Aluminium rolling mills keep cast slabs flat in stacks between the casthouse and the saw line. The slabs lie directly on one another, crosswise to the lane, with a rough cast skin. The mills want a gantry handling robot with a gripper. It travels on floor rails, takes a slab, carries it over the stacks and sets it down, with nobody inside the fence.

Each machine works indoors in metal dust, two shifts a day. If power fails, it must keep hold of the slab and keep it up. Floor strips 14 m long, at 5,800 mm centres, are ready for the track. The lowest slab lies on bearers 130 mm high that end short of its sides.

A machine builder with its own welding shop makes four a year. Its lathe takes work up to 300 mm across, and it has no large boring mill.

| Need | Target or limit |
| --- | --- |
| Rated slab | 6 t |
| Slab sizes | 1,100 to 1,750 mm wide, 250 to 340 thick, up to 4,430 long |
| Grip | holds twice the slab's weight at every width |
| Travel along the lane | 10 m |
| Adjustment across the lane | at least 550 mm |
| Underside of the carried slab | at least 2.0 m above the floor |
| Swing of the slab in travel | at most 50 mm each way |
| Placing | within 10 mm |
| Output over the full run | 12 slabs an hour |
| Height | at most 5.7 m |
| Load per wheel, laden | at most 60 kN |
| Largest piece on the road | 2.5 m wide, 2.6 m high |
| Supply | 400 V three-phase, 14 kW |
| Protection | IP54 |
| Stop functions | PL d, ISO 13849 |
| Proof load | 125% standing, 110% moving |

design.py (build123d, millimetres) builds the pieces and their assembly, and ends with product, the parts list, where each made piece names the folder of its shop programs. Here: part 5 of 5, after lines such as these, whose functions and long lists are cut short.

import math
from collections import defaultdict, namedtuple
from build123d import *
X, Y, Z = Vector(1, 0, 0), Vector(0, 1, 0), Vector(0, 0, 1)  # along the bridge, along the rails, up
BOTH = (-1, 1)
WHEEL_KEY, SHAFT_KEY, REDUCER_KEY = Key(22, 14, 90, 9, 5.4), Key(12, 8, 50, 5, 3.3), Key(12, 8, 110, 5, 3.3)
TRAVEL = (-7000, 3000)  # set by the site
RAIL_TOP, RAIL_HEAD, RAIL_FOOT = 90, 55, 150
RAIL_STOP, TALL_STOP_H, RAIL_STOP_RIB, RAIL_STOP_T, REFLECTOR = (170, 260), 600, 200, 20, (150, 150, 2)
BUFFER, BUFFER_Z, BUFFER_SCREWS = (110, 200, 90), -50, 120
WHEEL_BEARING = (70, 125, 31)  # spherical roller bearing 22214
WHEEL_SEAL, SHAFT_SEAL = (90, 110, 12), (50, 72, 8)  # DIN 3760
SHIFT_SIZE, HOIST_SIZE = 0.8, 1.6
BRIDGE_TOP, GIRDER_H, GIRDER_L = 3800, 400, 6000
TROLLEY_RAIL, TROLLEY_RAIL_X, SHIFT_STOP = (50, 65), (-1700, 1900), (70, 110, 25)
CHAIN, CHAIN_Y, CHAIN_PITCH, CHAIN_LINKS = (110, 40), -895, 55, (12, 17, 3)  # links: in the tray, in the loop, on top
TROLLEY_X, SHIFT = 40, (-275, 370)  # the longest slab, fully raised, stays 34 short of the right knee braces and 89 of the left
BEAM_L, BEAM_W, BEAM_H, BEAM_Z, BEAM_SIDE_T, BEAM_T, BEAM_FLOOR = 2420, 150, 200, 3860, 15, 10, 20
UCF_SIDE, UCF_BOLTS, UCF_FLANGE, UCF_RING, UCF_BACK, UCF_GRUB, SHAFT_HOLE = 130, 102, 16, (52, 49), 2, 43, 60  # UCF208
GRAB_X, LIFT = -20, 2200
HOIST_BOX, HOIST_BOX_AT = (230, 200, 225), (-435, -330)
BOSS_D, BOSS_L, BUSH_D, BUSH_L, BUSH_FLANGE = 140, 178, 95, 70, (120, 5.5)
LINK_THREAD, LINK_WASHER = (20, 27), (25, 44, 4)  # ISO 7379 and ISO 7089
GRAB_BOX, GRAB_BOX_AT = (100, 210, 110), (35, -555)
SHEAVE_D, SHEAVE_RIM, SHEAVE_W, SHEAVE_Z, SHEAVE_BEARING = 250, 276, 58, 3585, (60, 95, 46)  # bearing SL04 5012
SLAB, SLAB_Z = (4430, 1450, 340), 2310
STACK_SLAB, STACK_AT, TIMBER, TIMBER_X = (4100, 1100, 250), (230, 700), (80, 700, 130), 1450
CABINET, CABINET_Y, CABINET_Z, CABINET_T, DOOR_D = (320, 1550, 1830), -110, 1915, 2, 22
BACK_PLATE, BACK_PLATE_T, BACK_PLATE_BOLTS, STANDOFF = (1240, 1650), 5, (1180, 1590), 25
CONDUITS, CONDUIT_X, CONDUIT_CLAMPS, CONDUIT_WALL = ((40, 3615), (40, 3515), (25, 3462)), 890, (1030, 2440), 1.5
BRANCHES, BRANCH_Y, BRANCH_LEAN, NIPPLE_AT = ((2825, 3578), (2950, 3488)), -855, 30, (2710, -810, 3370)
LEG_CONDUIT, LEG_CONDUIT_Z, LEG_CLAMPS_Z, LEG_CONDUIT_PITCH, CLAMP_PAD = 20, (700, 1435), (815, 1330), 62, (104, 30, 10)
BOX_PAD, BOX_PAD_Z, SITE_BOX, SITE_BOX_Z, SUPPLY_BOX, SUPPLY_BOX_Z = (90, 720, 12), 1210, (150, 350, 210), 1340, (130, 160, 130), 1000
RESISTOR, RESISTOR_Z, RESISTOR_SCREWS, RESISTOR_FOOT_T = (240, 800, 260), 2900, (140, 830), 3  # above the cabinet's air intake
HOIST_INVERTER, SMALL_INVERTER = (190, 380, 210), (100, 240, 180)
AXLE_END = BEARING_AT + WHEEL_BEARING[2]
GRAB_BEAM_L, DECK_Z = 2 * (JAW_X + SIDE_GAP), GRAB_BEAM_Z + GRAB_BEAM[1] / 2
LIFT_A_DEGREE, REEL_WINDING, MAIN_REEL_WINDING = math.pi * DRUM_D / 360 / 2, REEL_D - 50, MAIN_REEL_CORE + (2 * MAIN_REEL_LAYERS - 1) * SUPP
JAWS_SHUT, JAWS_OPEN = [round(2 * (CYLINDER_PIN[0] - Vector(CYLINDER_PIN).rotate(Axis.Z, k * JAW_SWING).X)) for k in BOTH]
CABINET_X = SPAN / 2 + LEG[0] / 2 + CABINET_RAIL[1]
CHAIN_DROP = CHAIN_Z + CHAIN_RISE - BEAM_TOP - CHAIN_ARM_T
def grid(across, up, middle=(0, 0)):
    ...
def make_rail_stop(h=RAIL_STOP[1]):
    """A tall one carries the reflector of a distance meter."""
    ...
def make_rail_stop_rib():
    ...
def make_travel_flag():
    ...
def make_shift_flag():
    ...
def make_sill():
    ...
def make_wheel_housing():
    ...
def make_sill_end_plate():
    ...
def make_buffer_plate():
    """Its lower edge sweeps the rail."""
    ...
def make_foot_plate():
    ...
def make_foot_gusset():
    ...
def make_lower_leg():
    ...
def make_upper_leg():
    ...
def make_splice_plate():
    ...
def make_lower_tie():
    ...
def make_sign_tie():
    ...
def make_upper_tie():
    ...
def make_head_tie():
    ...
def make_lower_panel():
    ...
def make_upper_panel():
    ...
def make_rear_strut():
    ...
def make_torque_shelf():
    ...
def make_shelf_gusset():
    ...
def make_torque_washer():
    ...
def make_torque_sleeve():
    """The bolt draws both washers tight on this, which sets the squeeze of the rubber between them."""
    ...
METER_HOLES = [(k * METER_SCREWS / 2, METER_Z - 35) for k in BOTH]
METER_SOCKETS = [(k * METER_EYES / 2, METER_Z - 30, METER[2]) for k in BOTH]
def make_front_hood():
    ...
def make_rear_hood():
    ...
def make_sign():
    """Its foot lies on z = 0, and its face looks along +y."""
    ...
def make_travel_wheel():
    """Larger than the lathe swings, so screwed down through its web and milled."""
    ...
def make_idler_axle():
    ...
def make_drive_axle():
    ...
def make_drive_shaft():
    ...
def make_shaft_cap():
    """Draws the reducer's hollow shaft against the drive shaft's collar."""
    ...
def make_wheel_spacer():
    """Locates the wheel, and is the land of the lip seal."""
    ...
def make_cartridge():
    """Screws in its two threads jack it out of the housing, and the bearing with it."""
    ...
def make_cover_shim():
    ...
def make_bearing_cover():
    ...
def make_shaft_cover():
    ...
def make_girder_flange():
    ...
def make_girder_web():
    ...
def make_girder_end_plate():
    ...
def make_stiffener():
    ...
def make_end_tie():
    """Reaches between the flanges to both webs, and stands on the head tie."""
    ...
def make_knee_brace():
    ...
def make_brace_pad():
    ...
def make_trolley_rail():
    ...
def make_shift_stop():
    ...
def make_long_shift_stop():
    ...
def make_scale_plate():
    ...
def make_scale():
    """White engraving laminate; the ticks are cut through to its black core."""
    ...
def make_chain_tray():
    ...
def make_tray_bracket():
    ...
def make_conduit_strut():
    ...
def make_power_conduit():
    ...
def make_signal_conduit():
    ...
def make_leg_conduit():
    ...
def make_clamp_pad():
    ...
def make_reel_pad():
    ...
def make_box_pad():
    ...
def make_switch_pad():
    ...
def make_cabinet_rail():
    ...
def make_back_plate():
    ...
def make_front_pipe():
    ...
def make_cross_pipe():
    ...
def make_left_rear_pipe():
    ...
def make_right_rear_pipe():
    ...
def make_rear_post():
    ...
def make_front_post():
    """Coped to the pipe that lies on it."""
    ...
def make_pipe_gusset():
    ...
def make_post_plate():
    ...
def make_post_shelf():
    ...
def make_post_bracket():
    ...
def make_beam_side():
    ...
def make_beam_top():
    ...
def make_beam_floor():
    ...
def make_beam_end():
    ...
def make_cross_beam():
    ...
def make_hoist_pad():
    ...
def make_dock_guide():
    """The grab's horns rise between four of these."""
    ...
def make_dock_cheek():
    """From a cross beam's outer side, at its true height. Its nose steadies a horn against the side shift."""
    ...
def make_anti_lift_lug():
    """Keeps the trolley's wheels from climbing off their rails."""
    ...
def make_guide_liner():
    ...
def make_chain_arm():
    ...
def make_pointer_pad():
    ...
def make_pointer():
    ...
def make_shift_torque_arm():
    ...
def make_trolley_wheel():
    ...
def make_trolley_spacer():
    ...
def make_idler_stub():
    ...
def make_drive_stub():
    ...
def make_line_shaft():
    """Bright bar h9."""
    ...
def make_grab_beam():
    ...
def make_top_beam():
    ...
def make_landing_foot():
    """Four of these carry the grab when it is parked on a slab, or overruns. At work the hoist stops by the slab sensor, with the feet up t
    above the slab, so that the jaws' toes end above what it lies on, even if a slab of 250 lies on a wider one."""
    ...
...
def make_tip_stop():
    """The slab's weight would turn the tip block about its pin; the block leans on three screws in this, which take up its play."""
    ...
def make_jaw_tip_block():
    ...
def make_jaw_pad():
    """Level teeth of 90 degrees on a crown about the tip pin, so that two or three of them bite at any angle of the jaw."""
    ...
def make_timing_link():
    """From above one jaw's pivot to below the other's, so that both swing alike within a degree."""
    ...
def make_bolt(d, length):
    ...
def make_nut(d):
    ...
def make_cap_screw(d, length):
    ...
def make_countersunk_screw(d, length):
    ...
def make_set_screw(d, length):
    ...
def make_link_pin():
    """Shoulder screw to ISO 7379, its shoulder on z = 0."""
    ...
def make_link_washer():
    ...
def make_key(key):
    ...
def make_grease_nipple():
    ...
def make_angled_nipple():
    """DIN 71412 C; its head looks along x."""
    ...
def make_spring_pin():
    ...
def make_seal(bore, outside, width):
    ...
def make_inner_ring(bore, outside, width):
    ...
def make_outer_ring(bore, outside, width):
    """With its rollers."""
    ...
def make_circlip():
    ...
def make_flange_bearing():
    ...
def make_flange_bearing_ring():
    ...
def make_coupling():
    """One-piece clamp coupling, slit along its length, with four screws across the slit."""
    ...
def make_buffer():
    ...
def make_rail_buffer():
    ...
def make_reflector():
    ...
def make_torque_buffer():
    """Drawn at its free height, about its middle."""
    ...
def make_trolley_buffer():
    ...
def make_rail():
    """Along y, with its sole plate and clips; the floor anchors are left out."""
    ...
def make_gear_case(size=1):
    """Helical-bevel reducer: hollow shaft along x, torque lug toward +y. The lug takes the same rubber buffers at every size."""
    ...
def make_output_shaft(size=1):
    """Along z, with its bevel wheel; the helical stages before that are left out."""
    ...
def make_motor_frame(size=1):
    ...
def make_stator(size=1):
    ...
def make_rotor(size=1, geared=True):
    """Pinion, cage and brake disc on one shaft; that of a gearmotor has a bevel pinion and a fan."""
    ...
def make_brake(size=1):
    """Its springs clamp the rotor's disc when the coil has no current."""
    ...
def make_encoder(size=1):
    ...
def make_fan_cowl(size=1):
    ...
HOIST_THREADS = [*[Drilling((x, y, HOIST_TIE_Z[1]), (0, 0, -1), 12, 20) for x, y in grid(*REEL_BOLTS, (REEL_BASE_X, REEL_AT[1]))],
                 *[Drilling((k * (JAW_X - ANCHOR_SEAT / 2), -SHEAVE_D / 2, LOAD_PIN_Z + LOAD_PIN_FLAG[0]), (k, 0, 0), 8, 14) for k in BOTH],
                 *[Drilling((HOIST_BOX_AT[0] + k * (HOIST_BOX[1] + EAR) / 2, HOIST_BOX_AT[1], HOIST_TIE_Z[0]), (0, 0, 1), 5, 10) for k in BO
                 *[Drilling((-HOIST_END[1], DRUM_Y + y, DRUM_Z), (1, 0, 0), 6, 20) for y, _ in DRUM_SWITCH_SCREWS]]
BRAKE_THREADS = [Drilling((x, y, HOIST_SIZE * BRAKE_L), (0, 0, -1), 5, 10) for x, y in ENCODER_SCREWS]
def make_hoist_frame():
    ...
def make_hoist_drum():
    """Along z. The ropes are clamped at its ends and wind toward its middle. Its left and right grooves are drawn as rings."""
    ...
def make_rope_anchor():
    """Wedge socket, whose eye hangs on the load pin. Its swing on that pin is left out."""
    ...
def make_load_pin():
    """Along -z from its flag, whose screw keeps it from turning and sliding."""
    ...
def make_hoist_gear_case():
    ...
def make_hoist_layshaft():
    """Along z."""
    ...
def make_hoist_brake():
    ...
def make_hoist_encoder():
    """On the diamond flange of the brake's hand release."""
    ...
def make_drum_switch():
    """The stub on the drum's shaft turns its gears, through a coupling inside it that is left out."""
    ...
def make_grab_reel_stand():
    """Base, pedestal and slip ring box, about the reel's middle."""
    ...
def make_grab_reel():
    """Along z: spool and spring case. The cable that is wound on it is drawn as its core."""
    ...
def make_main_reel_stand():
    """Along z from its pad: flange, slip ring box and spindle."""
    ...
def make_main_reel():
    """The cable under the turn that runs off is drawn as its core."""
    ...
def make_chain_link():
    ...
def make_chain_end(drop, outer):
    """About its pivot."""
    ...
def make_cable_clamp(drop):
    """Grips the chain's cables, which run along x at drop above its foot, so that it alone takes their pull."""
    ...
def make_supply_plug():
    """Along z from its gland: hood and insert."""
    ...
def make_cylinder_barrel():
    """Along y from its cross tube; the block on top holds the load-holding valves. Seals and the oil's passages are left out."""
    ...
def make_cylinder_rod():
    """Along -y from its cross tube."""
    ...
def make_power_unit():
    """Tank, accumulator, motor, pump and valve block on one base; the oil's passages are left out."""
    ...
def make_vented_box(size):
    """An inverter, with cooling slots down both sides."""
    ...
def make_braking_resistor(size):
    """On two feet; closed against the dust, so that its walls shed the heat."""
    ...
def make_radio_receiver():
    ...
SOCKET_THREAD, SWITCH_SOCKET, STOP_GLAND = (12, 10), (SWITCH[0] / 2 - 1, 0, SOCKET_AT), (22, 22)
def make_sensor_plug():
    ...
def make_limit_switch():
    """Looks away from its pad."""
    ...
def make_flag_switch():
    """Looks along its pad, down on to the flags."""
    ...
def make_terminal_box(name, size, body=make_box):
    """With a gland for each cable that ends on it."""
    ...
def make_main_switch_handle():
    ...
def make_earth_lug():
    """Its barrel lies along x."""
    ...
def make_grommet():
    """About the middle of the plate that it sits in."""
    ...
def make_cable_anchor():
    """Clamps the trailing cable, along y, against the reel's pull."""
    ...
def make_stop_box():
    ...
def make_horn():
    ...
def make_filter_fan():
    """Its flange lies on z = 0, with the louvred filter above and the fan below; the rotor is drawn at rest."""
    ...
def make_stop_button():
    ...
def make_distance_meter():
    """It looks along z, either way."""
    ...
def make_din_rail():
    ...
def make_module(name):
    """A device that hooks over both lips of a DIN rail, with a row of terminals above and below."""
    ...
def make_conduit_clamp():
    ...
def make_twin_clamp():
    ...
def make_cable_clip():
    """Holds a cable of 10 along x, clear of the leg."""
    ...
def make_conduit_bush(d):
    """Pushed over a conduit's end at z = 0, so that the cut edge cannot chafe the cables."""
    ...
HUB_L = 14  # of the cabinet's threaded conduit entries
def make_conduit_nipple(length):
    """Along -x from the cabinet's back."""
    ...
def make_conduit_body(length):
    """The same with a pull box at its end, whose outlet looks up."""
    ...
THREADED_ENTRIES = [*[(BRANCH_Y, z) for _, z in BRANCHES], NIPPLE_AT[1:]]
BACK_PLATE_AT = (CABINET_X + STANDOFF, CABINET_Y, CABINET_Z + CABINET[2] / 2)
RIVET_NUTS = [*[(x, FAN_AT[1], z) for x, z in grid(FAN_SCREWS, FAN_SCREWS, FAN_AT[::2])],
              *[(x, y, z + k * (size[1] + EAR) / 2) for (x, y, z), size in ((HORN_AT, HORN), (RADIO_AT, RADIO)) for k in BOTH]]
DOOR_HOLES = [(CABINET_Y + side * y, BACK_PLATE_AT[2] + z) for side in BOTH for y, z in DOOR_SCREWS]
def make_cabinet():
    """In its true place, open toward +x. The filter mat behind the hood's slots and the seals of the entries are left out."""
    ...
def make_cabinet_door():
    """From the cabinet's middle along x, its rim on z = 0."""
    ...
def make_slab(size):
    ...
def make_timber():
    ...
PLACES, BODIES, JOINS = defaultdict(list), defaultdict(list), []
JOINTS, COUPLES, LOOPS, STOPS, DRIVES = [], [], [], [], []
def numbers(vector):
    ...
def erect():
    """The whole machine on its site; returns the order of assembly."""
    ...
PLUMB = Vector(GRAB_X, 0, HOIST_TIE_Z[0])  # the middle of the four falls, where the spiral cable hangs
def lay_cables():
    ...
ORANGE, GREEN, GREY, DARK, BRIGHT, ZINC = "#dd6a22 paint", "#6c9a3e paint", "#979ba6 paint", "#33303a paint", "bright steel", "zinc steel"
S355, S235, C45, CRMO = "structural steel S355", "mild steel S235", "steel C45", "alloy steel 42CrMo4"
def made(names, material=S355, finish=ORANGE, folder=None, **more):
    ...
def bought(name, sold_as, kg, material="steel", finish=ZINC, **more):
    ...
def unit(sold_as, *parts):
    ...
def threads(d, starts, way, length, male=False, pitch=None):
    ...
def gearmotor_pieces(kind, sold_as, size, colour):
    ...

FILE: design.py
def list_pieces():
    standards = {"Bolt": "ISO4017", "Nut": "ISO4032", "Cap screw": "ISO4762", "Countersunk screw": "ISO10642", "Set screw": "ISO4026"}
    door_face, plastic = CABINET_X + CABINET[0], ("ABS", "light grey plastic")
    cabinet_threads = [*threads(6, [(door_face, y, z) for y, z in DOOR_HOLES], -X, 10), *threads(25, [(CABINET_X, y, z) for y, z in THREADED_ENTRIES], X, HUB_L, pitch=1.5),
                       *threads(10, [(BACK_PLATE_AT[0], y, z) for y, z in grid(*BACK_PLATE_BOLTS, BACK_PLATE_AT[1:])], -X, STANDOFF - 4), *threads(5, RIVET_NUTS, -Y, 10)]
    conduit_thread = threads(25, [(0, 0, 0)], X, HUB_L, True, 1.5)
    # Screws are bought pre-coated; the small ones, which hold plastic cases, have a nylon patch instead
    pieces = {name: {"bought": f"{standards[kind]} {size}"} for name in PLACES for kind, _, size in [name.split(",")[0].rpartition(" ")] if kind in standards}
    for more in (
        made("Rail stop, Tall rail stop, Rail stop rib, Travel flag, Shift flag, Sill, Wheel housing, Sill end plate, Buffer plate, Foot plate, Foot gusset, Lower leg, Upper leg, Splice plate"),
        made("Lower tie, Sign tie, Upper tie, Head tie, Lower panel, Upper panel, Rear strut, Torque shelf, Shelf gusset, Reel pad, Box pad, Switch pad, Clamp pad, Cabinet rail"),
        made("Earth pad", folder="clamp_pad"),
        made("Cover shim", "galvanised steel DX51D", ZINC),
        made("Front hood, Rear hood, Rope guard", S235),
        made("Sign", "aluminium 5052-H32", "#c3bccb paint"),
        made("Travel wheel, Trolley wheel, Sheave", C45, "blackened steel"),
        made("Drive axle, Idler axle, Drive shaft, Drive stub, Idler stub, Pivot pin, Cylinder pin, Tip pin, Sheave pin", CRMO, BRIGHT),
        made("Wheel spacer, Trolley spacer, Sheave spacer, Line shaft", C45, BRIGHT),
        made("Drive cartridge", finish=DARK, folder="cartridge"),
        made("Idler cartridge", folder="cartridge"),
        made("Drive bearing cover", finish=DARK, folder="bearing_cover"),
        made("Idler bearing cover", folder="bearing_cover"),
        made("Shaft cover", finish=DARK),
        made("Shaft cap, Girder flange, Girder web, Girder end plate, Stiffener, End tie, Knee brace, Brace pad, Trolley rail"),
        made("Shift stop, Long shift stop, Scale plate, Chain tray, Tray bracket, Conduit strut"),
        made("Scale", "acrylic", "white plastic", inside="black plastic"),
        made("Pointer", finish="#9c2c1c paint"),
        made("Power conduit, Signal conduit, Leg conduit", S235, ZINC),
        made("Back plate, Torque washer, Torque sleeve", S235, ZINC),
        made("Front pipe, Cross pipe, Left rear pipe, Right rear pipe, Front post, Rear post, Pipe gusset, Post plate, Post shelf, Post bracket"),
        made("Beam side, Beam top, Beam floor, Beam end, Cross beam, Hoist pad, Dock guide, Dock cheek, Anti-lift lug, Chain arm, Pointer pad, Shift torque arm"),
        made("Guide liner", "acetal (POM)", "white plastic"),
        made("Grab beam, Top beam, Landing foot, Inner plate, Outer plate, Arm plate, Grab gusset, Deck, Sheave hanger, Keeper, Pivot boss, Timing link"),
        made("Horn shoe, Switch striker"),
        made("Jaw cheek, Front jaw cheek, Rear jaw cheek, Jaw web, Jaw shelf, Jaw heel, Tip stop"),
        made("Pivot bush", "phosphor bronze", "bronze"),
        made("Jaw tip block", C45, "blackened steel"),
        made("Jaw pad", CRMO, "blackened steel"),
        bought("Rail", "crane rail A55 DIN 536 with sole plate and clips, 2.8 m", 228, S355, "#4b3632 paint"),
        bought("Buffer", "rubber D-buffer 110 x 200 x 90, two M12 inserts", 2.2, "rubber NR", "black rubber", threads=threads(12, [(0, k * BUFFER_SCREWS / 2, 0) for k in BOTH], Z, 22)),
        bought("Rail buffer", "cellular polyurethane crane buffer 125 x 190 on a base plate, 2.3 kJ", 1.9, "polyurethane foam", "#c8b48a rubber"),
        bought("Reflector", "self-adhesive reflector 150 x 150", 0.05, "acrylic", "white plastic"),
        bought("Torque buffer", "rubber buffer for a torque arm, 60 x 20, bore 20", 0.06, "rubber NR", "black rubber"),
        bought("Spring pin", "slotted spring pin ISO 8752 6 x 30, heavy duty, 26.04 kN", 0.004, "spring steel", "blackened steel"),
        bought("Trolley buffer", "rubber stop buffer 50 x 25, M10 stud", 0.09, "rubber NR", "black rubber", threads=threads(10, [(0, 0, 0)], -Z, BEAM_T, True)),
        bought("Wheel key", "parallel key DIN6885 A 22 x 14 x 90, steel C45", 0.2, C45, BRIGHT),
        bought("Shaft key", "parallel key DIN6885 A 12 x 8 x 50, steel C45", 0.036, C45, BRIGHT),
        bought("Reducer key", "parallel key DIN6885 A 12 x 8 x 110, steel C45", 0.08, C45, BRIGHT),
        bought("Wheel seal", "rotary shaft seal 90 x 110 x 12, type A, nbr", 0.05, "rubber NBR", "black rubber"),
        bought("Shaft seal", "rotary shaft seal 50 x 72 x 8, type A, nbr", 0.025, "rubber NBR", "black rubber"),
        bought("Grease nipple", "cone grease nipple, thread M8x1", 0.005, threads=threads(8, [(0, 0, 0)], -Z, 6, True, 1)),
        bought("Angled grease nipple", "cone grease nipple 90 degrees, thread M8x1", 0.008, threads=threads(8, [(0, 0, 0)], -Z, 5.5, True, 1)),
        unit("spherical roller bearing 22214 E, 70 x 125 x 31",
             ("Wheel bearing outer ring", 1.1, "bearing steel 100Cr6", BRIGHT), ("Wheel bearing inner ring", 0.45, "bearing steel 100Cr6", BRIGHT)),
        unit("sealed sheave roller bearing SL04 5012 PP, 60 x 95 x 46",
             ("Sheave bearing outer ring", 0.85, "bearing steel 100Cr6", BRIGHT), ("Sheave bearing inner ring", 0.35, "bearing steel 100Cr6", BRIGHT)),
        bought("Circlip", "bore circlip DIN 472 95 x 3", 0.04, "spring steel", "blackened steel", flexible=True),
        bought("Flange bearing", FLANGE_BEARING, 1.62, "cast iron", "#e8c4b0 paint"),
        bought("Flange bearing ring", FLANGE_BEARING, 0.28, "bearing steel 100Cr6", BRIGHT, threads=threads(8, [(UCF_RING[0] / 2, 0, UCF_GRUB)], -X, 6)),
        bought("Coupling", "rigid clamp coupling, bore 40, 900 N m", 2.4, finish="blackened steel"),
        gearmotor_pieces("Travel", "geared motor 1.5 kW 400 V 1420 rpm, helical-bevel gearbox 48:1, brake 10 N m, encoder, IP55", 1, GREY),
        gearmotor_pieces("Shift", "motor 0.37 kW 400 V 1370 rpm with reducer 120:1, brake 5 N m, absolute encoder, IP55", SHIFT_SIZE, "#566050 paint"),
        unit(HOIST, ("Hoist frame", 335, "steel", GREEN), ("Hoist gear case", 150, "cast iron", GREEN), ("Hoist drum", 270, "steel", "blackened steel"), ("Hoist layshaft", 27, "steel", BRIGHT),
             ("Hoist motor", 30, "cast iron", GREEN), ("Hoist stator", 28, "electrical steel and copper", "copper"),
             ("Hoist rotor", 20, "steel", BRIGHT), ("Hoist brake", 12, "steel", "#77707a paint"), ("Rope anchor", 1.5, "steel", ZINC)),
        bought("Hoist encoder", "hollow-shaft encoder 24 V, 1024 pulses, with flange, IP54", 2.5, "aluminium", "#a9b68a paint"),
        bought("Drum limit switch", "geared limit switch 24 V with multi-turn encoder, IP54", 2, "aluminium", DARK),
        bought("Hoist terminal box", "terminal box 230 x 200 x 225, IP65", 6, finish="#b9b2b4 paint"),
        bought("Load pin", "load sensor 5 t 24 V, two channels, as a pin of 30 with keeper flag, IP54", 0.75, "stainless steel", BRIGHT),
        unit("spring cable reel, 7 cores, 3 m, with slip rings 400 V 16 A, IP54", ("Grab reel stand", 24, "steel", "#ece8e4 paint"), ("Grab reel", 36, "steel", "#e6b432 paint")),
        unit("spring cable reel, 14 m of 4 x 10 mm2 with 4 screened pairs, slip rings 400 V 63 A and 8 for signals, IP54", ("Supply reel stand", 30, "steel", DARK), ("Supply reel", 30, "steel", ZINC)),
        unit("cable chain 110 x 40, pitch 55, with end brackets",
             *[(name, kg, "PA6-GF30", "black plastic") for name, kg in (("Chain link", 0.05), ("Chain fixed end", 0.08), ("Chain moving end", 0.2))]),
        *(bought(name, f"strain relief for a cable chain, {h} high", h / 400, "aluminium", "aluminium") for name, h in (("Tray cable clamp", 40), ("Arm cable clamp", 70))),
        bought("Cable clip", "stand-off clip for a cable of 10", 0.02),
        bought("Supply plug", "heavy-duty plug, size 24 B, 400 V 80 A, 3 poles and earth, with 8 control poles, IP54", 0.7, "aluminium", GREY),
        unit("hydraulic cylinder 125/70 x 320, cross tubes for 60 mm pins, 160 bar, load-holding valves, position encoder IP54",
             ("Cylinder barrel", 62, "steel", "#6b6470 paint"), ("Cylinder rod", 34, "steel", "chrome")),
        bought("Link pin", "shoulder screw ISO 7379 25 x 30, M20, with thread lock", 0.3, finish="blackened steel", threads=threads(LINK_THREAD[0], [(0, 0, 0)], -Z, LINK_THREAD[1], True)),
        {"Link washer": {"bought": "ISO7089 M24"}},
        bought("Power unit", "hydraulic power unit 3 kW 400 V, 160 bar, two-stage pump 10 and 50 l/min, relief valve, accumulator 2.5 l, 24 V seat valves that shut without current, pressure switch, IP54", 105, finish="#4a2a30 paint"),
        bought("Grab terminal box", "terminal box 210 x 100 x 110, IP65", 1.8, finish="#e6e2e4 paint"),
        unit("enclosed main switch 400 V 63 A, lockable, IP65", ("Main switch", 2, "steel", "#3c5078 paint"), ("Main switch handle", 0.05, "PA6", "black plastic")),
        bought("Earth lug", "ring terminal M8 for 10 mm2", 0.006, "copper", "copper"),
        bought("Grommet", "cable grommet 60 x 10, bore 48", 0.025, "rubber EPDM", "black rubber"),
        bought("Cable anchor", "floor clamp for a trailing cable of 24, with its anchors", 2.2),
        bought("Braking resistor", "braking resistor in a closed painted housing, IP54, sections of 47 ohm 1.1 kW, 5.5 kW for 35 s, and 3 x 200 ohm 0.1 kW, with thermal switch", 26, finish=DARK),
        bought("Junction box", "terminal box 350 x 150 x 210, IP65", 6, finish=DARK),
        bought("Radio receiver", "crane radio receiver 24 V with fieldbus and two-channel stop contacts, IP65, with its hand transmitter", 1.1, "ABS", "yellow plastic"),
        bought("Slab sensor", "laser distance sensor 24 V, 50 to 1000 mm, analogue, IP67", 0.15, "PBT-GF30", "dark grey plastic", threads=threads(12, [SWITCH_SOCKET], X, SOCKET_THREAD[1], True, 1)),
        *(bought(name, f"photoelectric switch 24 V, {lens} lens, range set from 30 to 400 mm, IP67", 0.15, "PBT-GF30", "dark grey plastic",
                 threads=threads(12, [SWITCH_SOCKET], X, SOCKET_THREAD[1], True, 1)) for name, lens in (("Limit switch", "end"), ("Flag switch", "side"))),
        bought("Sensor plug", "keyed sensor plug M12, A-coded, 5 poles, IP67", 0.02, "PA6", "black plastic", threads=threads(12, [(0, 0, 0)], Z, SOCKET_THREAD[1] + 2, pitch=1)),
        bought("Horn", "signal horn 24 V, 105 dB, IP65", 0.7, "ABS", "red plastic"),
        bought("Filter fan", "filter fan 24 V 30 W, 300 m3/h, IP54", 1.6, *plastic),
        *(bought(f"Conduit bush {d}", f"push-on conduit end bush {d}", d / 5000, "TPE", "light grey rubber") for d in (LEG_CONDUIT, CONDUITS[2][0], CONDUITS[0][0])),
        unit("emergency stop station 68 x 68, 40 mm head, 2 NC, with fixing ears, IP54", ("Emergency stop box", 0.12, "ABS", "yellow plastic"), ("Emergency stop button", 0.03, "PA6", "red plastic")),
        bought("Distance meter", "laser distance sensor 24 V, 30 m, absolute, IP54", 0.9, "aluminium", DARK,
               threads=threads(6, [(x, y, 0) for x, y in METER_HOLES], Z, 12) + threads(12, METER_SOCKETS, Z, SOCKET_THREAD[1], True, 1)),
        bought("Twin clamp", "twin pipe clamp DIN 3015-3, 2 x 20", 0.06, "aluminium", "aluminium"),
        bought("Conduit clamp", "pipe clamp bar, 40, 40 and 25", 0.7, "aluminium", "aluminium"),
        bought("Long conduit body", "conduit body LB M25 with nipple 215", 0.5, "aluminium", "aluminium", threads=conduit_thread),
        bought("Short conduit body", "conduit body LB M25 with nipple 90", 0.35, "aluminium", "aluminium", threads=conduit_thread),
        bought("Conduit nipple", "conduit nipple M25 x 330", 0.45, threads=conduit_thread),
        bought("Cabinet", "steel enclosure 1830 x 1550 x 320 with vent hood and cable glands, IP54", 112, finish="#d3cccb paint", threads=cabinet_threads),
        bought("Cabinet door", "enclosure door 1814 x 766 with gasket", 25, finish="#b5b0b2 paint"),
        bought("Hoist inverter", "frequency inverter 11 kW 400 V 24 A, fan-cooled, encoder input, brake chopper, safe torque off", 9, *plastic),
        bought("Travel inverter", "frequency inverter 2.2 kW 400 V 5.6 A, fan-cooled, encoder input, brake chopper, safe torque off", 2.4, *plastic),
        bought("Shift inverter", "frequency inverter 0.75 kW 400 V 2.3 A, encoder input, brake chopper, safe torque off", 2, *plastic),
        bought("DIN rail", "top-hat rail EN 60715 35 x 7.5 x 1000", 0.35),
        *(bought(name, sold_as, kg, "PA6", "light grey plastic") for name, sold_as, kg in (
            ("Isolator", "load-break isolator 400 V with three 40 A fuses", 0.6), ("Breakers", "circuit breakers 400 V, 7 x 3 poles, 4 to 32 A", 2.5),
            ("Main contactor", "safety contactor pair 400 V 50 A, coils 24 V", 1.8),
            ("Pump starter", "motor starter 3 kW 400 V, coil 24 V", 0.8), ("Brake relays", "brake rectifiers with relays, 4 x 400 V 1 A, coils 24 V", 0.6),
            ("Power supply", "DIN rail power supply 400 V to 24 V 240 W", 1.1), ("PLC", "safety PLC 24 V, PL d, 32 inputs, 16 outputs, 8 analogue, fieldbus with safety protocol, with an output module for the gate locks", 1.6),
            ("Safety relay", "safety relay 24 V, two channels", 0.3), ("Valve relay", "safety relay 24 V, two force-guided contacts 6 A", 0.3),
            ("Terminals", "spring terminals, 120 ways, with earth blocks", 1.8))),
        bought("Slab", "aluminium rolling slab 4430 x 1450 x 340", 5890, "aluminium", "#d9cfd2 paint", prop=True),
        bought("Stacked slab", "aluminium rolling slab 4100 x 1100 x 250", 3040, "aluminium", "#c9bcbc paint", prop=True),
        bought("Timber", "timber bearer 80 x 130 x 700", 4, "pine", "pine", prop=True),
    ):
        pieces.update(more)
    for name, holes in (("Hoist frame", HOIST_THREADS), ("Hoist brake", BRAKE_THREADS)):
        pieces[name]["threads"] = [thread for hole in holes for thread in threads(hole.d, [hole.at], Vector(hole.along), hole.depth)]
    return pieces


FLANGE_BEARING = "four-bolt flange ball bearing, size 208, bore 40, sealed for life"
HOIST = "electric hoist 10 t, motor 7.5 kW 400 V 1450 rpm, gearbox 170:1, brake 100 N m, IP54, with ropes and wedge sockets"


def copies(name, piece):
    return [place * piece for place in PLACES[name]]


if __name__ == "__main__":
    order = erect()
    assembly = Compound(children=[
        *copies("Rail", make_rail()),  # Rail
        *copies("Rail stop", make_rail_stop()),  # Rail stop
        *copies("Tall rail stop", make_rail_stop(TALL_STOP_H)),  # Tall rail stop
        *copies("Rail buffer", make_rail_buffer()),  # Rail buffer
        *copies("Reflector", make_reflector()),  # Reflector
        *copies("Rail stop rib", make_rail_stop_rib()),  # Rail stop rib
        *copies("Travel flag", make_travel_flag()),  # Travel flag
        *copies("Supply plug", make_supply_plug()),  # Supply plug
        *copies("Cable anchor", make_cable_anchor()),  # Cable anchor
        *copies("Timber", make_timber()),  # Timber
        *copies("Sill", make_sill()),  # Sill
        *copies("Wheel housing", make_wheel_housing()),  # Wheel housing
        *copies("Sill end plate", make_sill_end_plate()),  # Sill end plate
        *copies("Foot plate", make_foot_plate()),  # Foot plate
        *copies("Foot gusset", make_foot_gusset()),  # Foot gusset
        *copies("Lower leg", make_lower_leg()),  # Lower leg
        *copies("Splice plate", make_splice_plate()),  # Splice plate
        *copies("Lower tie", make_lower_tie()),  # Lower tie
        *copies("Lower panel", make_lower_panel()),  # Lower panel
        *copies("Rear strut", make_rear_strut()),  # Rear strut
        *copies("Torque shelf", make_torque_shelf()),  # Torque shelf
        *copies("Shelf gusset", make_shelf_gusset()),  # Shelf gusset
        *copies("Torque washer", make_torque_washer()),  # Torque washer
        *copies("Torque buffer", make_torque_buffer()),  # Torque buffer
        *copies("Torque sleeve", make_torque_sleeve()),  # Torque sleeve
        *copies("Clamp pad", make_clamp_pad()),  # Clamp pad
        *copies("Front hood", make_front_hood()),  # Front hood
        *copies("Rear hood", make_rear_hood()),  # Rear hood
        *copies("Distance meter", make_distance_meter()),  # Distance meter
        *copies("Sensor plug", make_sensor_plug()),  # Sensor plug
        *copies("Leg conduit", make_leg_conduit()),  # Leg conduit
        *copies("Conduit bush 20", make_conduit_bush(LEG_CONDUIT)),  # Conduit bush 20
        *copies("Twin clamp", make_twin_clamp()),  # Twin clamp
        *copies("Travel wheel", make_travel_wheel()),  # Travel wheel
        *copies("Drive axle", make_drive_axle()),  # Drive axle
        *copies("Wheel key", make_key(WHEEL_KEY)),  # Wheel key
        *copies("Drive shaft", make_drive_shaft()),  # Drive shaft
        *copies("Shaft key", make_key(SHAFT_KEY)),  # Shaft key
        *copies("Reducer key", make_key(REDUCER_KEY)),  # Reducer key
        *copies("Wheel spacer", make_wheel_spacer()),  # Wheel spacer
        *copies("Drive cartridge", make_cartridge()),  # Drive cartridge
        *copies("Wheel seal", make_seal(*WHEEL_SEAL)),  # Wheel seal
        *copies("Wheel bearing outer ring", make_outer_ring(*WHEEL_BEARING)),  # Wheel bearing outer ring
        *copies("Wheel bearing inner ring", make_inner_ring(*WHEEL_BEARING)),  # Wheel bearing inner ring
        *copies("Cover shim", make_cover_shim()),  # Cover shim
        *copies("Shaft cover", make_shaft_cover()),  # Shaft cover
        *copies("Shaft seal", make_seal(*SHAFT_SEAL)),  # Shaft seal
        *copies("Grease nipple", make_grease_nipple()),  # Grease nipple
        *copies("Angled grease nipple", make_angled_nipple()),  # Angled grease nipple
        *copies("Drive bearing cover", make_bearing_cover()),  # Drive bearing cover
        *copies("Travel gear case", make_gear_case()),  # Travel gear case
        *copies("Travel output shaft", make_output_shaft()),  # Travel output shaft
        *copies("Travel motor", make_motor_frame()),  # Travel motor
        *copies("Travel stator", make_stator()),  # Travel stator
        *copies("Travel rotor", make_rotor()),  # Travel rotor
        *copies("Travel brake", make_brake()),  # Travel brake
        *copies("Travel fan cowl", make_fan_cowl()),  # Travel fan cowl
        *copies("Travel encoder", make_encoder()),  # Travel encoder
        *copies("Shaft cap", make_shaft_cap()),  # Shaft cap
        *copies("Idler axle", make_idler_axle()),  # Idler axle
        *copies("Idler cartridge", make_cartridge()),  # Idler cartridge
        *copies("Idler bearing cover", make_bearing_cover()),  # Idler bearing cover
        *copies("Buffer plate", make_buffer_plate()),  # Buffer plate
        *copies("Buffer", make_buffer()),  # Buffer
        *copies("Emergency stop box", make_stop_box()),  # Emergency stop box
        *copies("Emergency stop button", make_stop_button()),  # Emergency stop button
        *copies("Reel pad", make_reel_pad()),  # Reel pad
        *copies("Box pad", make_box_pad()),  # Box pad
        *copies("Switch pad", make_switch_pad()),  # Switch pad
        *copies("Earth pad", make_clamp_pad()),  # Earth pad
        *copies("Earth lug", make_earth_lug()),  # Earth lug
        *copies("Flag switch", make_flag_switch()),  # Flag switch
        *copies("Junction box", make_terminal_box("Junction box", SITE_BOX)),  # Junction box
        *copies("Main switch", make_terminal_box("Main switch", SUPPLY_BOX)),  # Main switch
        *copies("Main switch handle", make_main_switch_handle()),  # Main switch handle
        *copies("Supply reel stand", make_main_reel_stand()),  # Supply reel stand
        *copies("Supply reel", make_main_reel()),  # Supply reel
        *copies("Girder flange", make_girder_flange()),  # Girder flange
        *copies("Girder web", make_girder_web()),  # Girder web
        *copies("Trolley rail", make_trolley_rail()),  # Trolley rail
        *copies("Girder end plate", make_girder_end_plate()),  # Girder end plate
        *copies("Stiffener", make_stiffener()),  # Stiffener
        *copies("Shift stop", make_shift_stop()),  # Shift stop
        *copies("Long shift stop", make_long_shift_stop()),  # Long shift stop
        *copies("Post shelf", make_post_shelf()),  # Post shelf
        *copies("Post bracket", make_post_bracket()),  # Post bracket
        *copies("Scale plate", make_scale_plate()),  # Scale plate
        *copies("Tray bracket", make_tray_bracket()),  # Tray bracket
        *copies("Chain tray", make_chain_tray()),  # Chain tray
        *copies("Conduit strut", make_conduit_strut()),  # Conduit strut
        *copies("Shift flag", make_shift_flag()),  # Shift flag
        *copies("End tie", make_end_tie()),  # End tie
        *copies("Upper leg", make_upper_leg()),  # Upper leg
        *copies("Sign tie", make_sign_tie()),  # Sign tie
        *copies("Head tie", make_head_tie()),  # Head tie
        *copies("Upper panel", make_upper_panel()),  # Upper panel
        *copies("Knee brace", make_knee_brace()),  # Knee brace
        *copies("Brace pad", make_brace_pad()),  # Brace pad
        *copies("Upper tie", make_upper_tie()),  # Upper tie
        *copies("Cabinet rail", make_cabinet_rail()),  # Cabinet rail
        *copies("Beam side", make_beam_side()),  # Beam side
        *copies("Beam floor", make_beam_floor()),  # Beam floor
        *copies("Beam top", make_beam_top()),  # Beam top
        *copies("Beam end", make_beam_end()),  # Beam end
        *copies("Cross beam", make_cross_beam()),  # Cross beam
        *copies("Hoist pad", make_hoist_pad()),  # Hoist pad
        *copies("Dock guide", make_dock_guide()),  # Dock guide
        *copies("Dock cheek", make_dock_cheek()),  # Dock cheek
        *copies("Shift torque arm", make_shift_torque_arm()),  # Shift torque arm
        *copies("Chain arm", make_chain_arm()),  # Chain arm
        *copies("Pointer pad", make_pointer_pad()),  # Pointer pad
        *copies("Limit switch", make_limit_switch()),  # Limit switch
        *copies("Pointer", make_pointer()),  # Pointer
        *copies("Guide liner", make_guide_liner()),  # Guide liner
        *copies("Trolley buffer", make_trolley_buffer()),  # Trolley buffer
        *copies("Idler stub", make_idler_stub()),  # Idler stub
        *copies("Trolley spacer", make_trolley_spacer()),  # Trolley spacer
        *copies("Flange bearing", make_flange_bearing()),  # Flange bearing
        *copies("Flange bearing ring", make_flange_bearing_ring()),  # Flange bearing ring
        *copies("Spring pin", make_spring_pin()),  # Spring pin
        *copies("Trolley wheel", make_trolley_wheel()),  # Trolley wheel
        *copies("Drive stub", make_drive_stub()),  # Drive stub
        *copies("Line shaft", make_line_shaft()),  # Line shaft
        *copies("Shift gear case", make_gear_case(SHIFT_SIZE)),  # Shift gear case
        *copies("Shift output shaft", make_output_shaft(SHIFT_SIZE)),  # Shift output shaft
        *copies("Shift motor", make_motor_frame(SHIFT_SIZE)),  # Shift motor
        *copies("Shift stator", make_stator(SHIFT_SIZE)),  # Shift stator
        *copies("Shift rotor", make_rotor(SHIFT_SIZE)),  # Shift rotor
        *copies("Shift brake", make_brake(SHIFT_SIZE)),  # Shift brake
        *copies("Shift fan cowl", make_fan_cowl(SHIFT_SIZE)),  # Shift fan cowl
        *copies("Shift encoder", make_encoder(SHIFT_SIZE)),  # Shift encoder
        *copies("Coupling", make_coupling()),  # Coupling
        *copies("Hoist frame", make_hoist_frame()),  # Hoist frame
        *copies("Hoist gear case", make_hoist_gear_case()),  # Hoist gear case
        *copies("Hoist drum", make_hoist_drum()),  # Hoist drum
        *copies("Hoist layshaft", make_hoist_layshaft()),  # Hoist layshaft
        *copies("Hoist motor", make_motor_frame(HOIST_SIZE)),  # Hoist motor
        *copies("Hoist stator", make_stator(HOIST_SIZE)),  # Hoist stator
        *copies("Hoist rotor", make_rotor(HOIST_SIZE, geared=False)),  # Hoist rotor
        *copies("Hoist brake", make_hoist_brake()),  # Hoist brake
        *copies("Hoist encoder", make_hoist_encoder()),  # Hoist encoder
        *copies("Drum limit switch", make_drum_switch()),  # Drum limit switch
        *copies("Hoist terminal box", make_terminal_box("Hoist terminal box", HOIST_BOX)),  # Hoist terminal box
        *copies("Rope anchor", make_rope_anchor()),  # Rope anchor
        *copies("Load pin", make_load_pin()),  # Load pin
        *copies("Grab reel stand", make_grab_reel_stand()),  # Grab reel stand
        *copies("Grab reel", make_grab_reel()),  # Grab reel
        *copies("Anti-lift lug", make_anti_lift_lug()),  # Anti-lift lug
        *copies("Front pipe", make_front_pipe()),  # Front pipe
        *copies("Cross pipe", make_cross_pipe()),  # Cross pipe
        *copies("Left rear pipe", make_left_rear_pipe()),  # Left rear pipe
        *copies("Right rear pipe", make_right_rear_pipe()),  # Right rear pipe
        *copies("Front post", make_front_post()),  # Front post
        *copies("Post plate", make_post_plate()),  # Post plate
        *copies("Pipe gusset", make_pipe_gusset()),  # Pipe gusset
        *copies("Rear post", make_rear_post()),  # Rear post
        *copies("Grommet", make_grommet()),  # Grommet
        *copies("Braking resistor", make_terminal_box("Braking resistor", RESISTOR, make_braking_resistor)),  # Braking resistor
        *copies("Cable clip", make_cable_clip()),  # Cable clip
        *copies("Power conduit", make_power_conduit()),  # Power conduit
        *copies("Signal conduit", make_signal_conduit()),  # Signal conduit
        *copies("Cabinet", make_cabinet()),  # Cabinet
        *copies("Conduit bush 40", make_conduit_bush(CONDUITS[0][0])),  # Conduit bush 40
        *copies("Conduit bush 25", make_conduit_bush(CONDUITS[2][0])),  # Conduit bush 25
        *copies("Horn", make_horn()),  # Horn
        *copies("Radio receiver", make_radio_receiver()),  # Radio receiver
        *copies("Filter fan", make_filter_fan()),  # Filter fan
        *copies("Back plate", make_back_plate()),  # Back plate
        *copies("Hoist inverter", make_vented_box(HOIST_INVERTER)),  # Hoist inverter
        *copies("Travel inverter", make_vented_box(SMALL_INVERTER)),  # Travel inverter
        *copies("Shift inverter", make_vented_box(SMALL_INVERTER)),  # Shift inverter
        *copies("DIN rail", make_din_rail()),  # DIN rail
        *copies("Isolator", make_module("Isolator")),  # Isolator
        *copies("Breakers", make_module("Breakers")),  # Breakers
        *copies("Main contactor", make_module("Main contactor")),  # Main contactor
        *copies("Pump starter", make_module("Pump starter")),  # Pump starter
        *copies("Brake relays", make_module("Brake relays")),  # Brake relays

        *copies("Power supply", make_module("Power supply")),  # Power supply
        *copies("PLC", make_module("PLC")),  # PLC
        *copies("Safety relay", make_module("Safety relay")),  # Safety relay
        *copies("Valve relay", make_module("Valve relay")),  # Valve relay
        *copies("Terminals", make_module("Terminals")),  # Terminals
        *copies("Long conduit body", make_conduit_body(CABINET_X - BRANCHES[0][0])),  # Long conduit body
        *copies("Short conduit body", make_conduit_body(CABINET_X - BRANCHES[1][0])),  # Short conduit body
        *copies("Conduit nipple", make_conduit_nipple(CABINET_X - NIPPLE_AT[0])),  # Conduit nipple
        *copies("Cabinet door", make_cabinet_door()),  # Cabinet door
        *copies("Conduit clamp", make_conduit_clamp()),  # Conduit clamp
        *copies("Chain fixed end", make_chain_end(CHAIN[1] / 2, False)),  # Chain fixed end
        *copies("Chain link", make_chain_link()),  # Chain link
        *copies("Chain moving end", make_chain_end(CHAIN_DROP, True)),  # Chain moving end
        *copies("Tray cable clamp", make_cable_clamp(CHAIN[1] / 2)),  # Tray cable clamp
        *copies("Arm cable clamp", make_cable_clamp(CHAIN_DROP)),  # Arm cable clamp
        *copies("Scale", make_scale()),  # Scale
        *copies("Sign", make_sign()),  # Sign
        *copies("Grab beam", make_grab_beam()),  # Grab beam
        *copies("Deck", make_deck()),  # Deck
        *copies("Top beam", make_top_beam()),  # Top beam
        *copies("Landing foot", make_landing_foot()),  # Landing foot
        *copies("Inner plate", make_inner_plate()),  # Inner plate
        *copies("Grab gusset", make_grab_gusset()),  # Grab gusset
        *copies("Arm plate", make_arm_plate()),  # Arm plate
        *copies("Pivot boss", make_pivot_boss()),  # Pivot boss
        *copies("Sheave hanger", make_sheave_hanger()),  # Sheave hanger
        *copies("Rope guard", make_rope_guard()),  # Rope guard
        *copies("Outer plate", make_outer_plate()),  # Outer plate
        *copies("Horn shoe", make_horn_shoe()),  # Horn shoe
        *copies("Switch striker", make_switch_striker()),  # Switch striker
        *copies("Slab sensor", make_limit_switch()),  # Slab sensor
        *copies("Pivot bush", make_pivot_bush()),  # Pivot bush
        *copies("Power unit", make_power_unit()),  # Power unit
        *copies("Grab terminal box", make_terminal_box("Grab terminal box", GRAB_BOX)),  # Grab terminal box
        *copies("Sheave", make_sheave()),  # Sheave
        *copies("Sheave bearing outer ring", make_outer_ring(*SHEAVE_BEARING)),  # Sheave bearing outer ring
        *copies("Sheave bearing inner ring", make_inner_ring(*SHEAVE_BEARING)),  # Sheave bearing inner ring
        *copies("Circlip", make_circlip()),  # Circlip
        *copies("Sheave spacer", make_sheave_spacer()),  # Sheave spacer
        *copies("Sheave pin", make_sheave_pin()),  # Sheave pin
        *copies("Keeper", make_keeper()),  # Keeper
        *copies("Front jaw cheek", make_front_jaw_cheek()),  # Front jaw cheek
        *copies("Jaw cheek", make_jaw_cheek()),  # Jaw cheek
        *copies("Jaw shelf", make_jaw_shelf()),  # Jaw shelf
        *copies("Jaw web", make_jaw_web()),  # Jaw web
        *copies("Jaw heel", make_jaw_heel()),  # Jaw heel
        *copies("Tip stop", make_tip_stop()),  # Tip stop
        *copies("Jaw tip block", make_jaw_tip_block()),  # Jaw tip block
        *copies("Tip pin", make_tip_pin()),  # Tip pin
        *copies("Jaw pad", make_jaw_pad()),  # Jaw pad
        *copies("Pivot pin", make_pivot_pin()),  # Pivot pin
        *copies("Rear jaw cheek", make_rear_jaw_cheek()),  # Rear jaw cheek
        *copies("Cylinder barrel", make_cylinder_barrel()),  # Cylinder barrel
        *copies("Cylinder rod", make_cylinder_rod()),  # Cylinder rod
        *copies("Cylinder pin", make_cylinder_pin()),  # Cylinder pin
        *copies("Timing link", make_timing_link()),  # Timing link
        *copies("Link pin", make_link_pin()),  # Link pin
        *copies("Link washer", make_link_washer()),  # Link washer
        *copies("Stacked slab", make_slab(STACK_SLAB)),  # Stacked slab
        *copies("Slab", make_slab(SLAB)),  # Slab
        *copies("Bolt M10x20, thread lock", make_bolt(10, 20)),  # Bolt M10x20, thread lock
        *copies("Bolt M12x16, thread lock", make_bolt(12, 16)),  # Bolt M12x16, thread lock
        *copies("Bolt M12x25, thread lock", make_bolt(12, 25)),  # Bolt M12x25, thread lock
        *copies("Bolt M12x30, thread lock", make_bolt(12, 30)),  # Bolt M12x30, thread lock
        *copies("Bolt M12x55, thread lock", make_bolt(12, 55)),  # Bolt M12x55, thread lock
        *copies("Bolt M12x100, thread lock", make_bolt(12, 100)),  # Bolt M12x100, thread lock
        *copies("Bolt M14x30, thread lock", make_bolt(14, 30)),  # Bolt M14x30, thread lock
        *copies("Bolt M16x50, thread lock", make_bolt(16, 50)),  # Bolt M16x50, thread lock
        *copies("Bolt M24x50, thread lock", make_bolt(24, 50)),  # Bolt M24x50, thread lock
        *copies("Bolt M24x80, thread lock", make_bolt(24, 80)),  # Bolt M24x80, thread lock
        *copies("Cap screw M5x10, nylon patch", make_cap_screw(5, 10)),  # Cap screw M5x10, nylon patch
        *copies("Cap screw M6x12, thread lock", make_cap_screw(6, 12)),  # Cap screw M6x12, thread lock
        *copies("Cap screw M6x30", make_cap_screw(6, 30)),  # Cap screw M6x30
        *copies("Cap screw M6x30, thread lock", make_cap_screw(6, 30)),  # Cap screw M6x30, thread lock
        *copies("Cap screw M8x10, thread lock", make_cap_screw(8, 10)),  # Cap screw M8x10, thread lock
        *copies("Cap screw M8x12, thread lock", make_cap_screw(8, 12)),  # Cap screw M8x12, thread lock
        *copies("Cap screw M8x16, thread lock", make_cap_screw(8, 16)),  # Cap screw M8x16, thread lock
        *copies("Cap screw M8x35, thread lock", make_cap_screw(8, 35)),  # Cap screw M8x35, thread lock
        *copies("Cap screw M8x55, thread lock", make_cap_screw(8, 55)),  # Cap screw M8x55, thread lock
        *copies("Cap screw M12x30, thread lock", make_cap_screw(12, 30)),  # Cap screw M12x30, thread lock
        *copies("Cap screw M12x40, thread lock", make_cap_screw(12, 40)),  # Cap screw M12x40, thread lock
        *copies("Cap screw M16x30, thread lock", make_cap_screw(16, 30)),  # Cap screw M16x30, thread lock
        *copies("Cap screw M16x45, thread lock", make_cap_screw(16, 45)),  # Cap screw M16x45, thread lock
        *copies("Countersunk screw M6x25, thread lock", make_countersunk_screw(6, 25)),  # Countersunk screw M6x25, thread lock
        *copies("Nut M16", make_nut(16)),  # Nut M16
        *copies("Nut M24", make_nut(24)),  # Nut M24
        *copies("Set screw M8x6, thread lock", make_set_screw(8, 6)),  # Set screw M8x6, thread lock
    ])
    lower, pads = SLAB_Z - TIMBER[2] - STACK_SLAB[2], [f"Jaw pad-{k + 1}" for k in range(len(PLACES["Jaw pad"]))]
    product = {
        "name": "Rail-travelling slab gantry robot with a four-jaw gripper",
        "yearly": 4,
        "pieces": list_pieces(),
        "bodies": dict(BODIES),
        "joins": JOINS,
        "joints": [
            {"name": "travel", "type": "slide", "on": "track", "moves": "portal", "at": [0, 0, RAIL_TOP], "axis": [0, 1, 0], "range": list(TRAVEL), "lifts_off": True},
            {"name": "side shift", "type": "slide", "on": "portal", "moves": "trolley", "at": [TROLLEY_X, 0, BRIDGE_TOP + TROLLEY_RAIL[1]],
             "axis": [1, 0, 0], "range": list(SHIFT)},
            {"name": "hoist", "type": "cord", "on": "trolley", "moves": "grab", "at": numbers(PLUMB), "axis": [0, 0, -1], "range": [0, LIFT]},
            {"name": "slab", "type": "slide", "on": "grab", "moves": "slab", "at": [GRAB_X, 0, SLAB_Z], "axis": [0, 0, -1], "range": [0, lower], "loose": True},
            *JOINTS],
        "stops": STOPS,
        "loops": LOOPS,
        "couples": [*COUPLES, {"follows": "hoist", "drive": "drum", "ratio": LIFT_A_DEGREE, "drum": "Hoist drum-1"}],
        "drives": [*DRIVES, {"joint": "drum", "by": ["Hoist stator-1", "Hoist rotor-1"], "rated": 7550, "peak": 11300, "speed": 51, "brake": True}],
        "tools": [{"on": "Deck-1", "at": [GRAB_X, 0, DECK_Z], "payload_kg": 6000}],
        # Rails: 400 V three-phase and earth, 40 A, from the site's plug through the supply reel, its slip rings and the main switch to the isolator's fuses,
        #   then through the main contactor to a breaker for each inverter, the pump and the brakes; the power supply's breaker lies before the contactor.
        #   24 V, 10 A, from the power supply to safety PLC, safety relay, valve relay, radio, coils and sensors.
        # Earth: a core of every power cable, and a wire of its own to cabinet, doors, portal, trolley and grab.
        # Travel motors, 3.5 A each, 5.6 A peak: a travel inverter each; 4 x 2.5 mm2 with the brake's pair, and an encoder cable, down the right leg and across the bridge.
        # Shift motor, 1.1 A: shift inverter; 4 x 1.5 mm2 with the brake's pair, through conduit, chain and the hoist's terminal box.
        # Hoist motor, 15 A, 23 A peak: hoist inverter with its braking resistor; 4 x 6 mm2, the same way.
        # Pump, 6.3 A: pump starter; 7 x 2.5 mm2 through chain, terminal box and grab reel to the grab's box.
        # Braking: each inverter's chopper has its own section of the resistor. A laden stop in travel returns 0.85 kJ to each travel inverter.
        # Brakes, four, under 1 A: a brake relay each, switched by the PLC; they close without current.
        # Encoders of the motors: their inverters. Drum switch, load pins, shift and top switches: safety PLC, by the chain's signal cable.
        # Valves, 24 V: fed through the valve relay's two contacts in series, by the spiral cable; without current they shut, and lock cylinders and accumulator.
        #   The safety PLC lets the jaws open only while both load pins show that the slab is set down and the slab sensor agrees.
        # Pressure switch, slab sensor and cylinder encoders: safety PLC, by the spiral cable. The hoist lifts only on full pressure.
        # Distance meters and travel switch: safety PLC. The left front and right rear meters read the reflectors, which gives place and skew;
        #   the left rear one watches the track. Travel and side shift run at full speed only while the top switch sees the grab docked and the hoist stands.
        # Site: the reel cable's four pairs, through slip rings and junction box: two channels of the fence's and desk's stop loop, start and reset, and the fieldbus.
        #   Each gate lock has its two contacts in that loop. The safety PLC releases it by the fieldbus, through the output module at the desk,
        #   only when the drives are off and both load pins show that the slab is set down.
        #   The radio receiver jogs the axes for setting up; its transmitter is not drawn
        # Stop buttons, one on each end frame, in two channels with the site's loop and the radio's stop: safety relay, which drops the main contactor,
        #   the inverters' safe torque inputs and the valve relay. The safety PLC opens the same loop on overload, overtravel or skew.
        # Filter fan of the cabinet, 1.3 A: 24 V rail, from the terminals; its air leaves through the hood. The motors' fans sit on their rotors.
        # Horn, 0.2 A: an output of the PLC, which sounds it before each travel. The fence that keeps people off the track belongs to the site; its gate locks, to IP54, come with the machine and are not drawn
        "cables": lay_cables(),
        "order": order,
        "show": [{"move": {"travel": STACK_AT[1], "side shift": STACK_AT[0] - GRAB_X}, "seconds": 1.4}, {"move": {"drum": lower / LIFT_A_DEGREE}, "seconds": 1.6},
                 {"move": {"left grip": JAWS_OPEN, "right grip": JAWS_OPEN}, "seconds": 0.8}, {"move": {"drum": 0, "slab": lower}, "seconds": 1.4}],
        "stands": False,
        # The rails and the cable's anchor are bolted to the floor; the timbers only lie on it
        "mounted": [f"{piece}-{k + 1}" for piece in ("Rail", "Cable anchor", "Timber") for k in range(len(PLACES[piece]))],
        "carries": [{"on": pads, "newtons": 60000}],
        "tolerances": {**{f"{kind} cartridge": {"general": "ISO 2768-mK", "features": [{"at": [WHEEL_BEARING[1] / 2, 0, AXLE_END - 10], "size": "H7", "ra": 1.6}]} for kind in ("Drive", "Idler")},
                       "Sheave": {"general": "ISO 2768-mK", "features": [{"at": [SHEAVE_SEAT / 2, 0, SHEAVE_W / 2], "size": "JS7", "ra": 1.6}]},
                       "Pivot bush": {"general": "ISO 2768-mK", "features": [{"at": [BUSH_BORE / 2, 0, -BUSH_L / 2], "size": "H8", "ra": 0.8}]}},
        "spec": {"grams": 10300000, "volts": 400, "watts": 14000, "ip": 54},  # the mass is an estimate: 8.1 t of machine and 2.2 t of track
    }
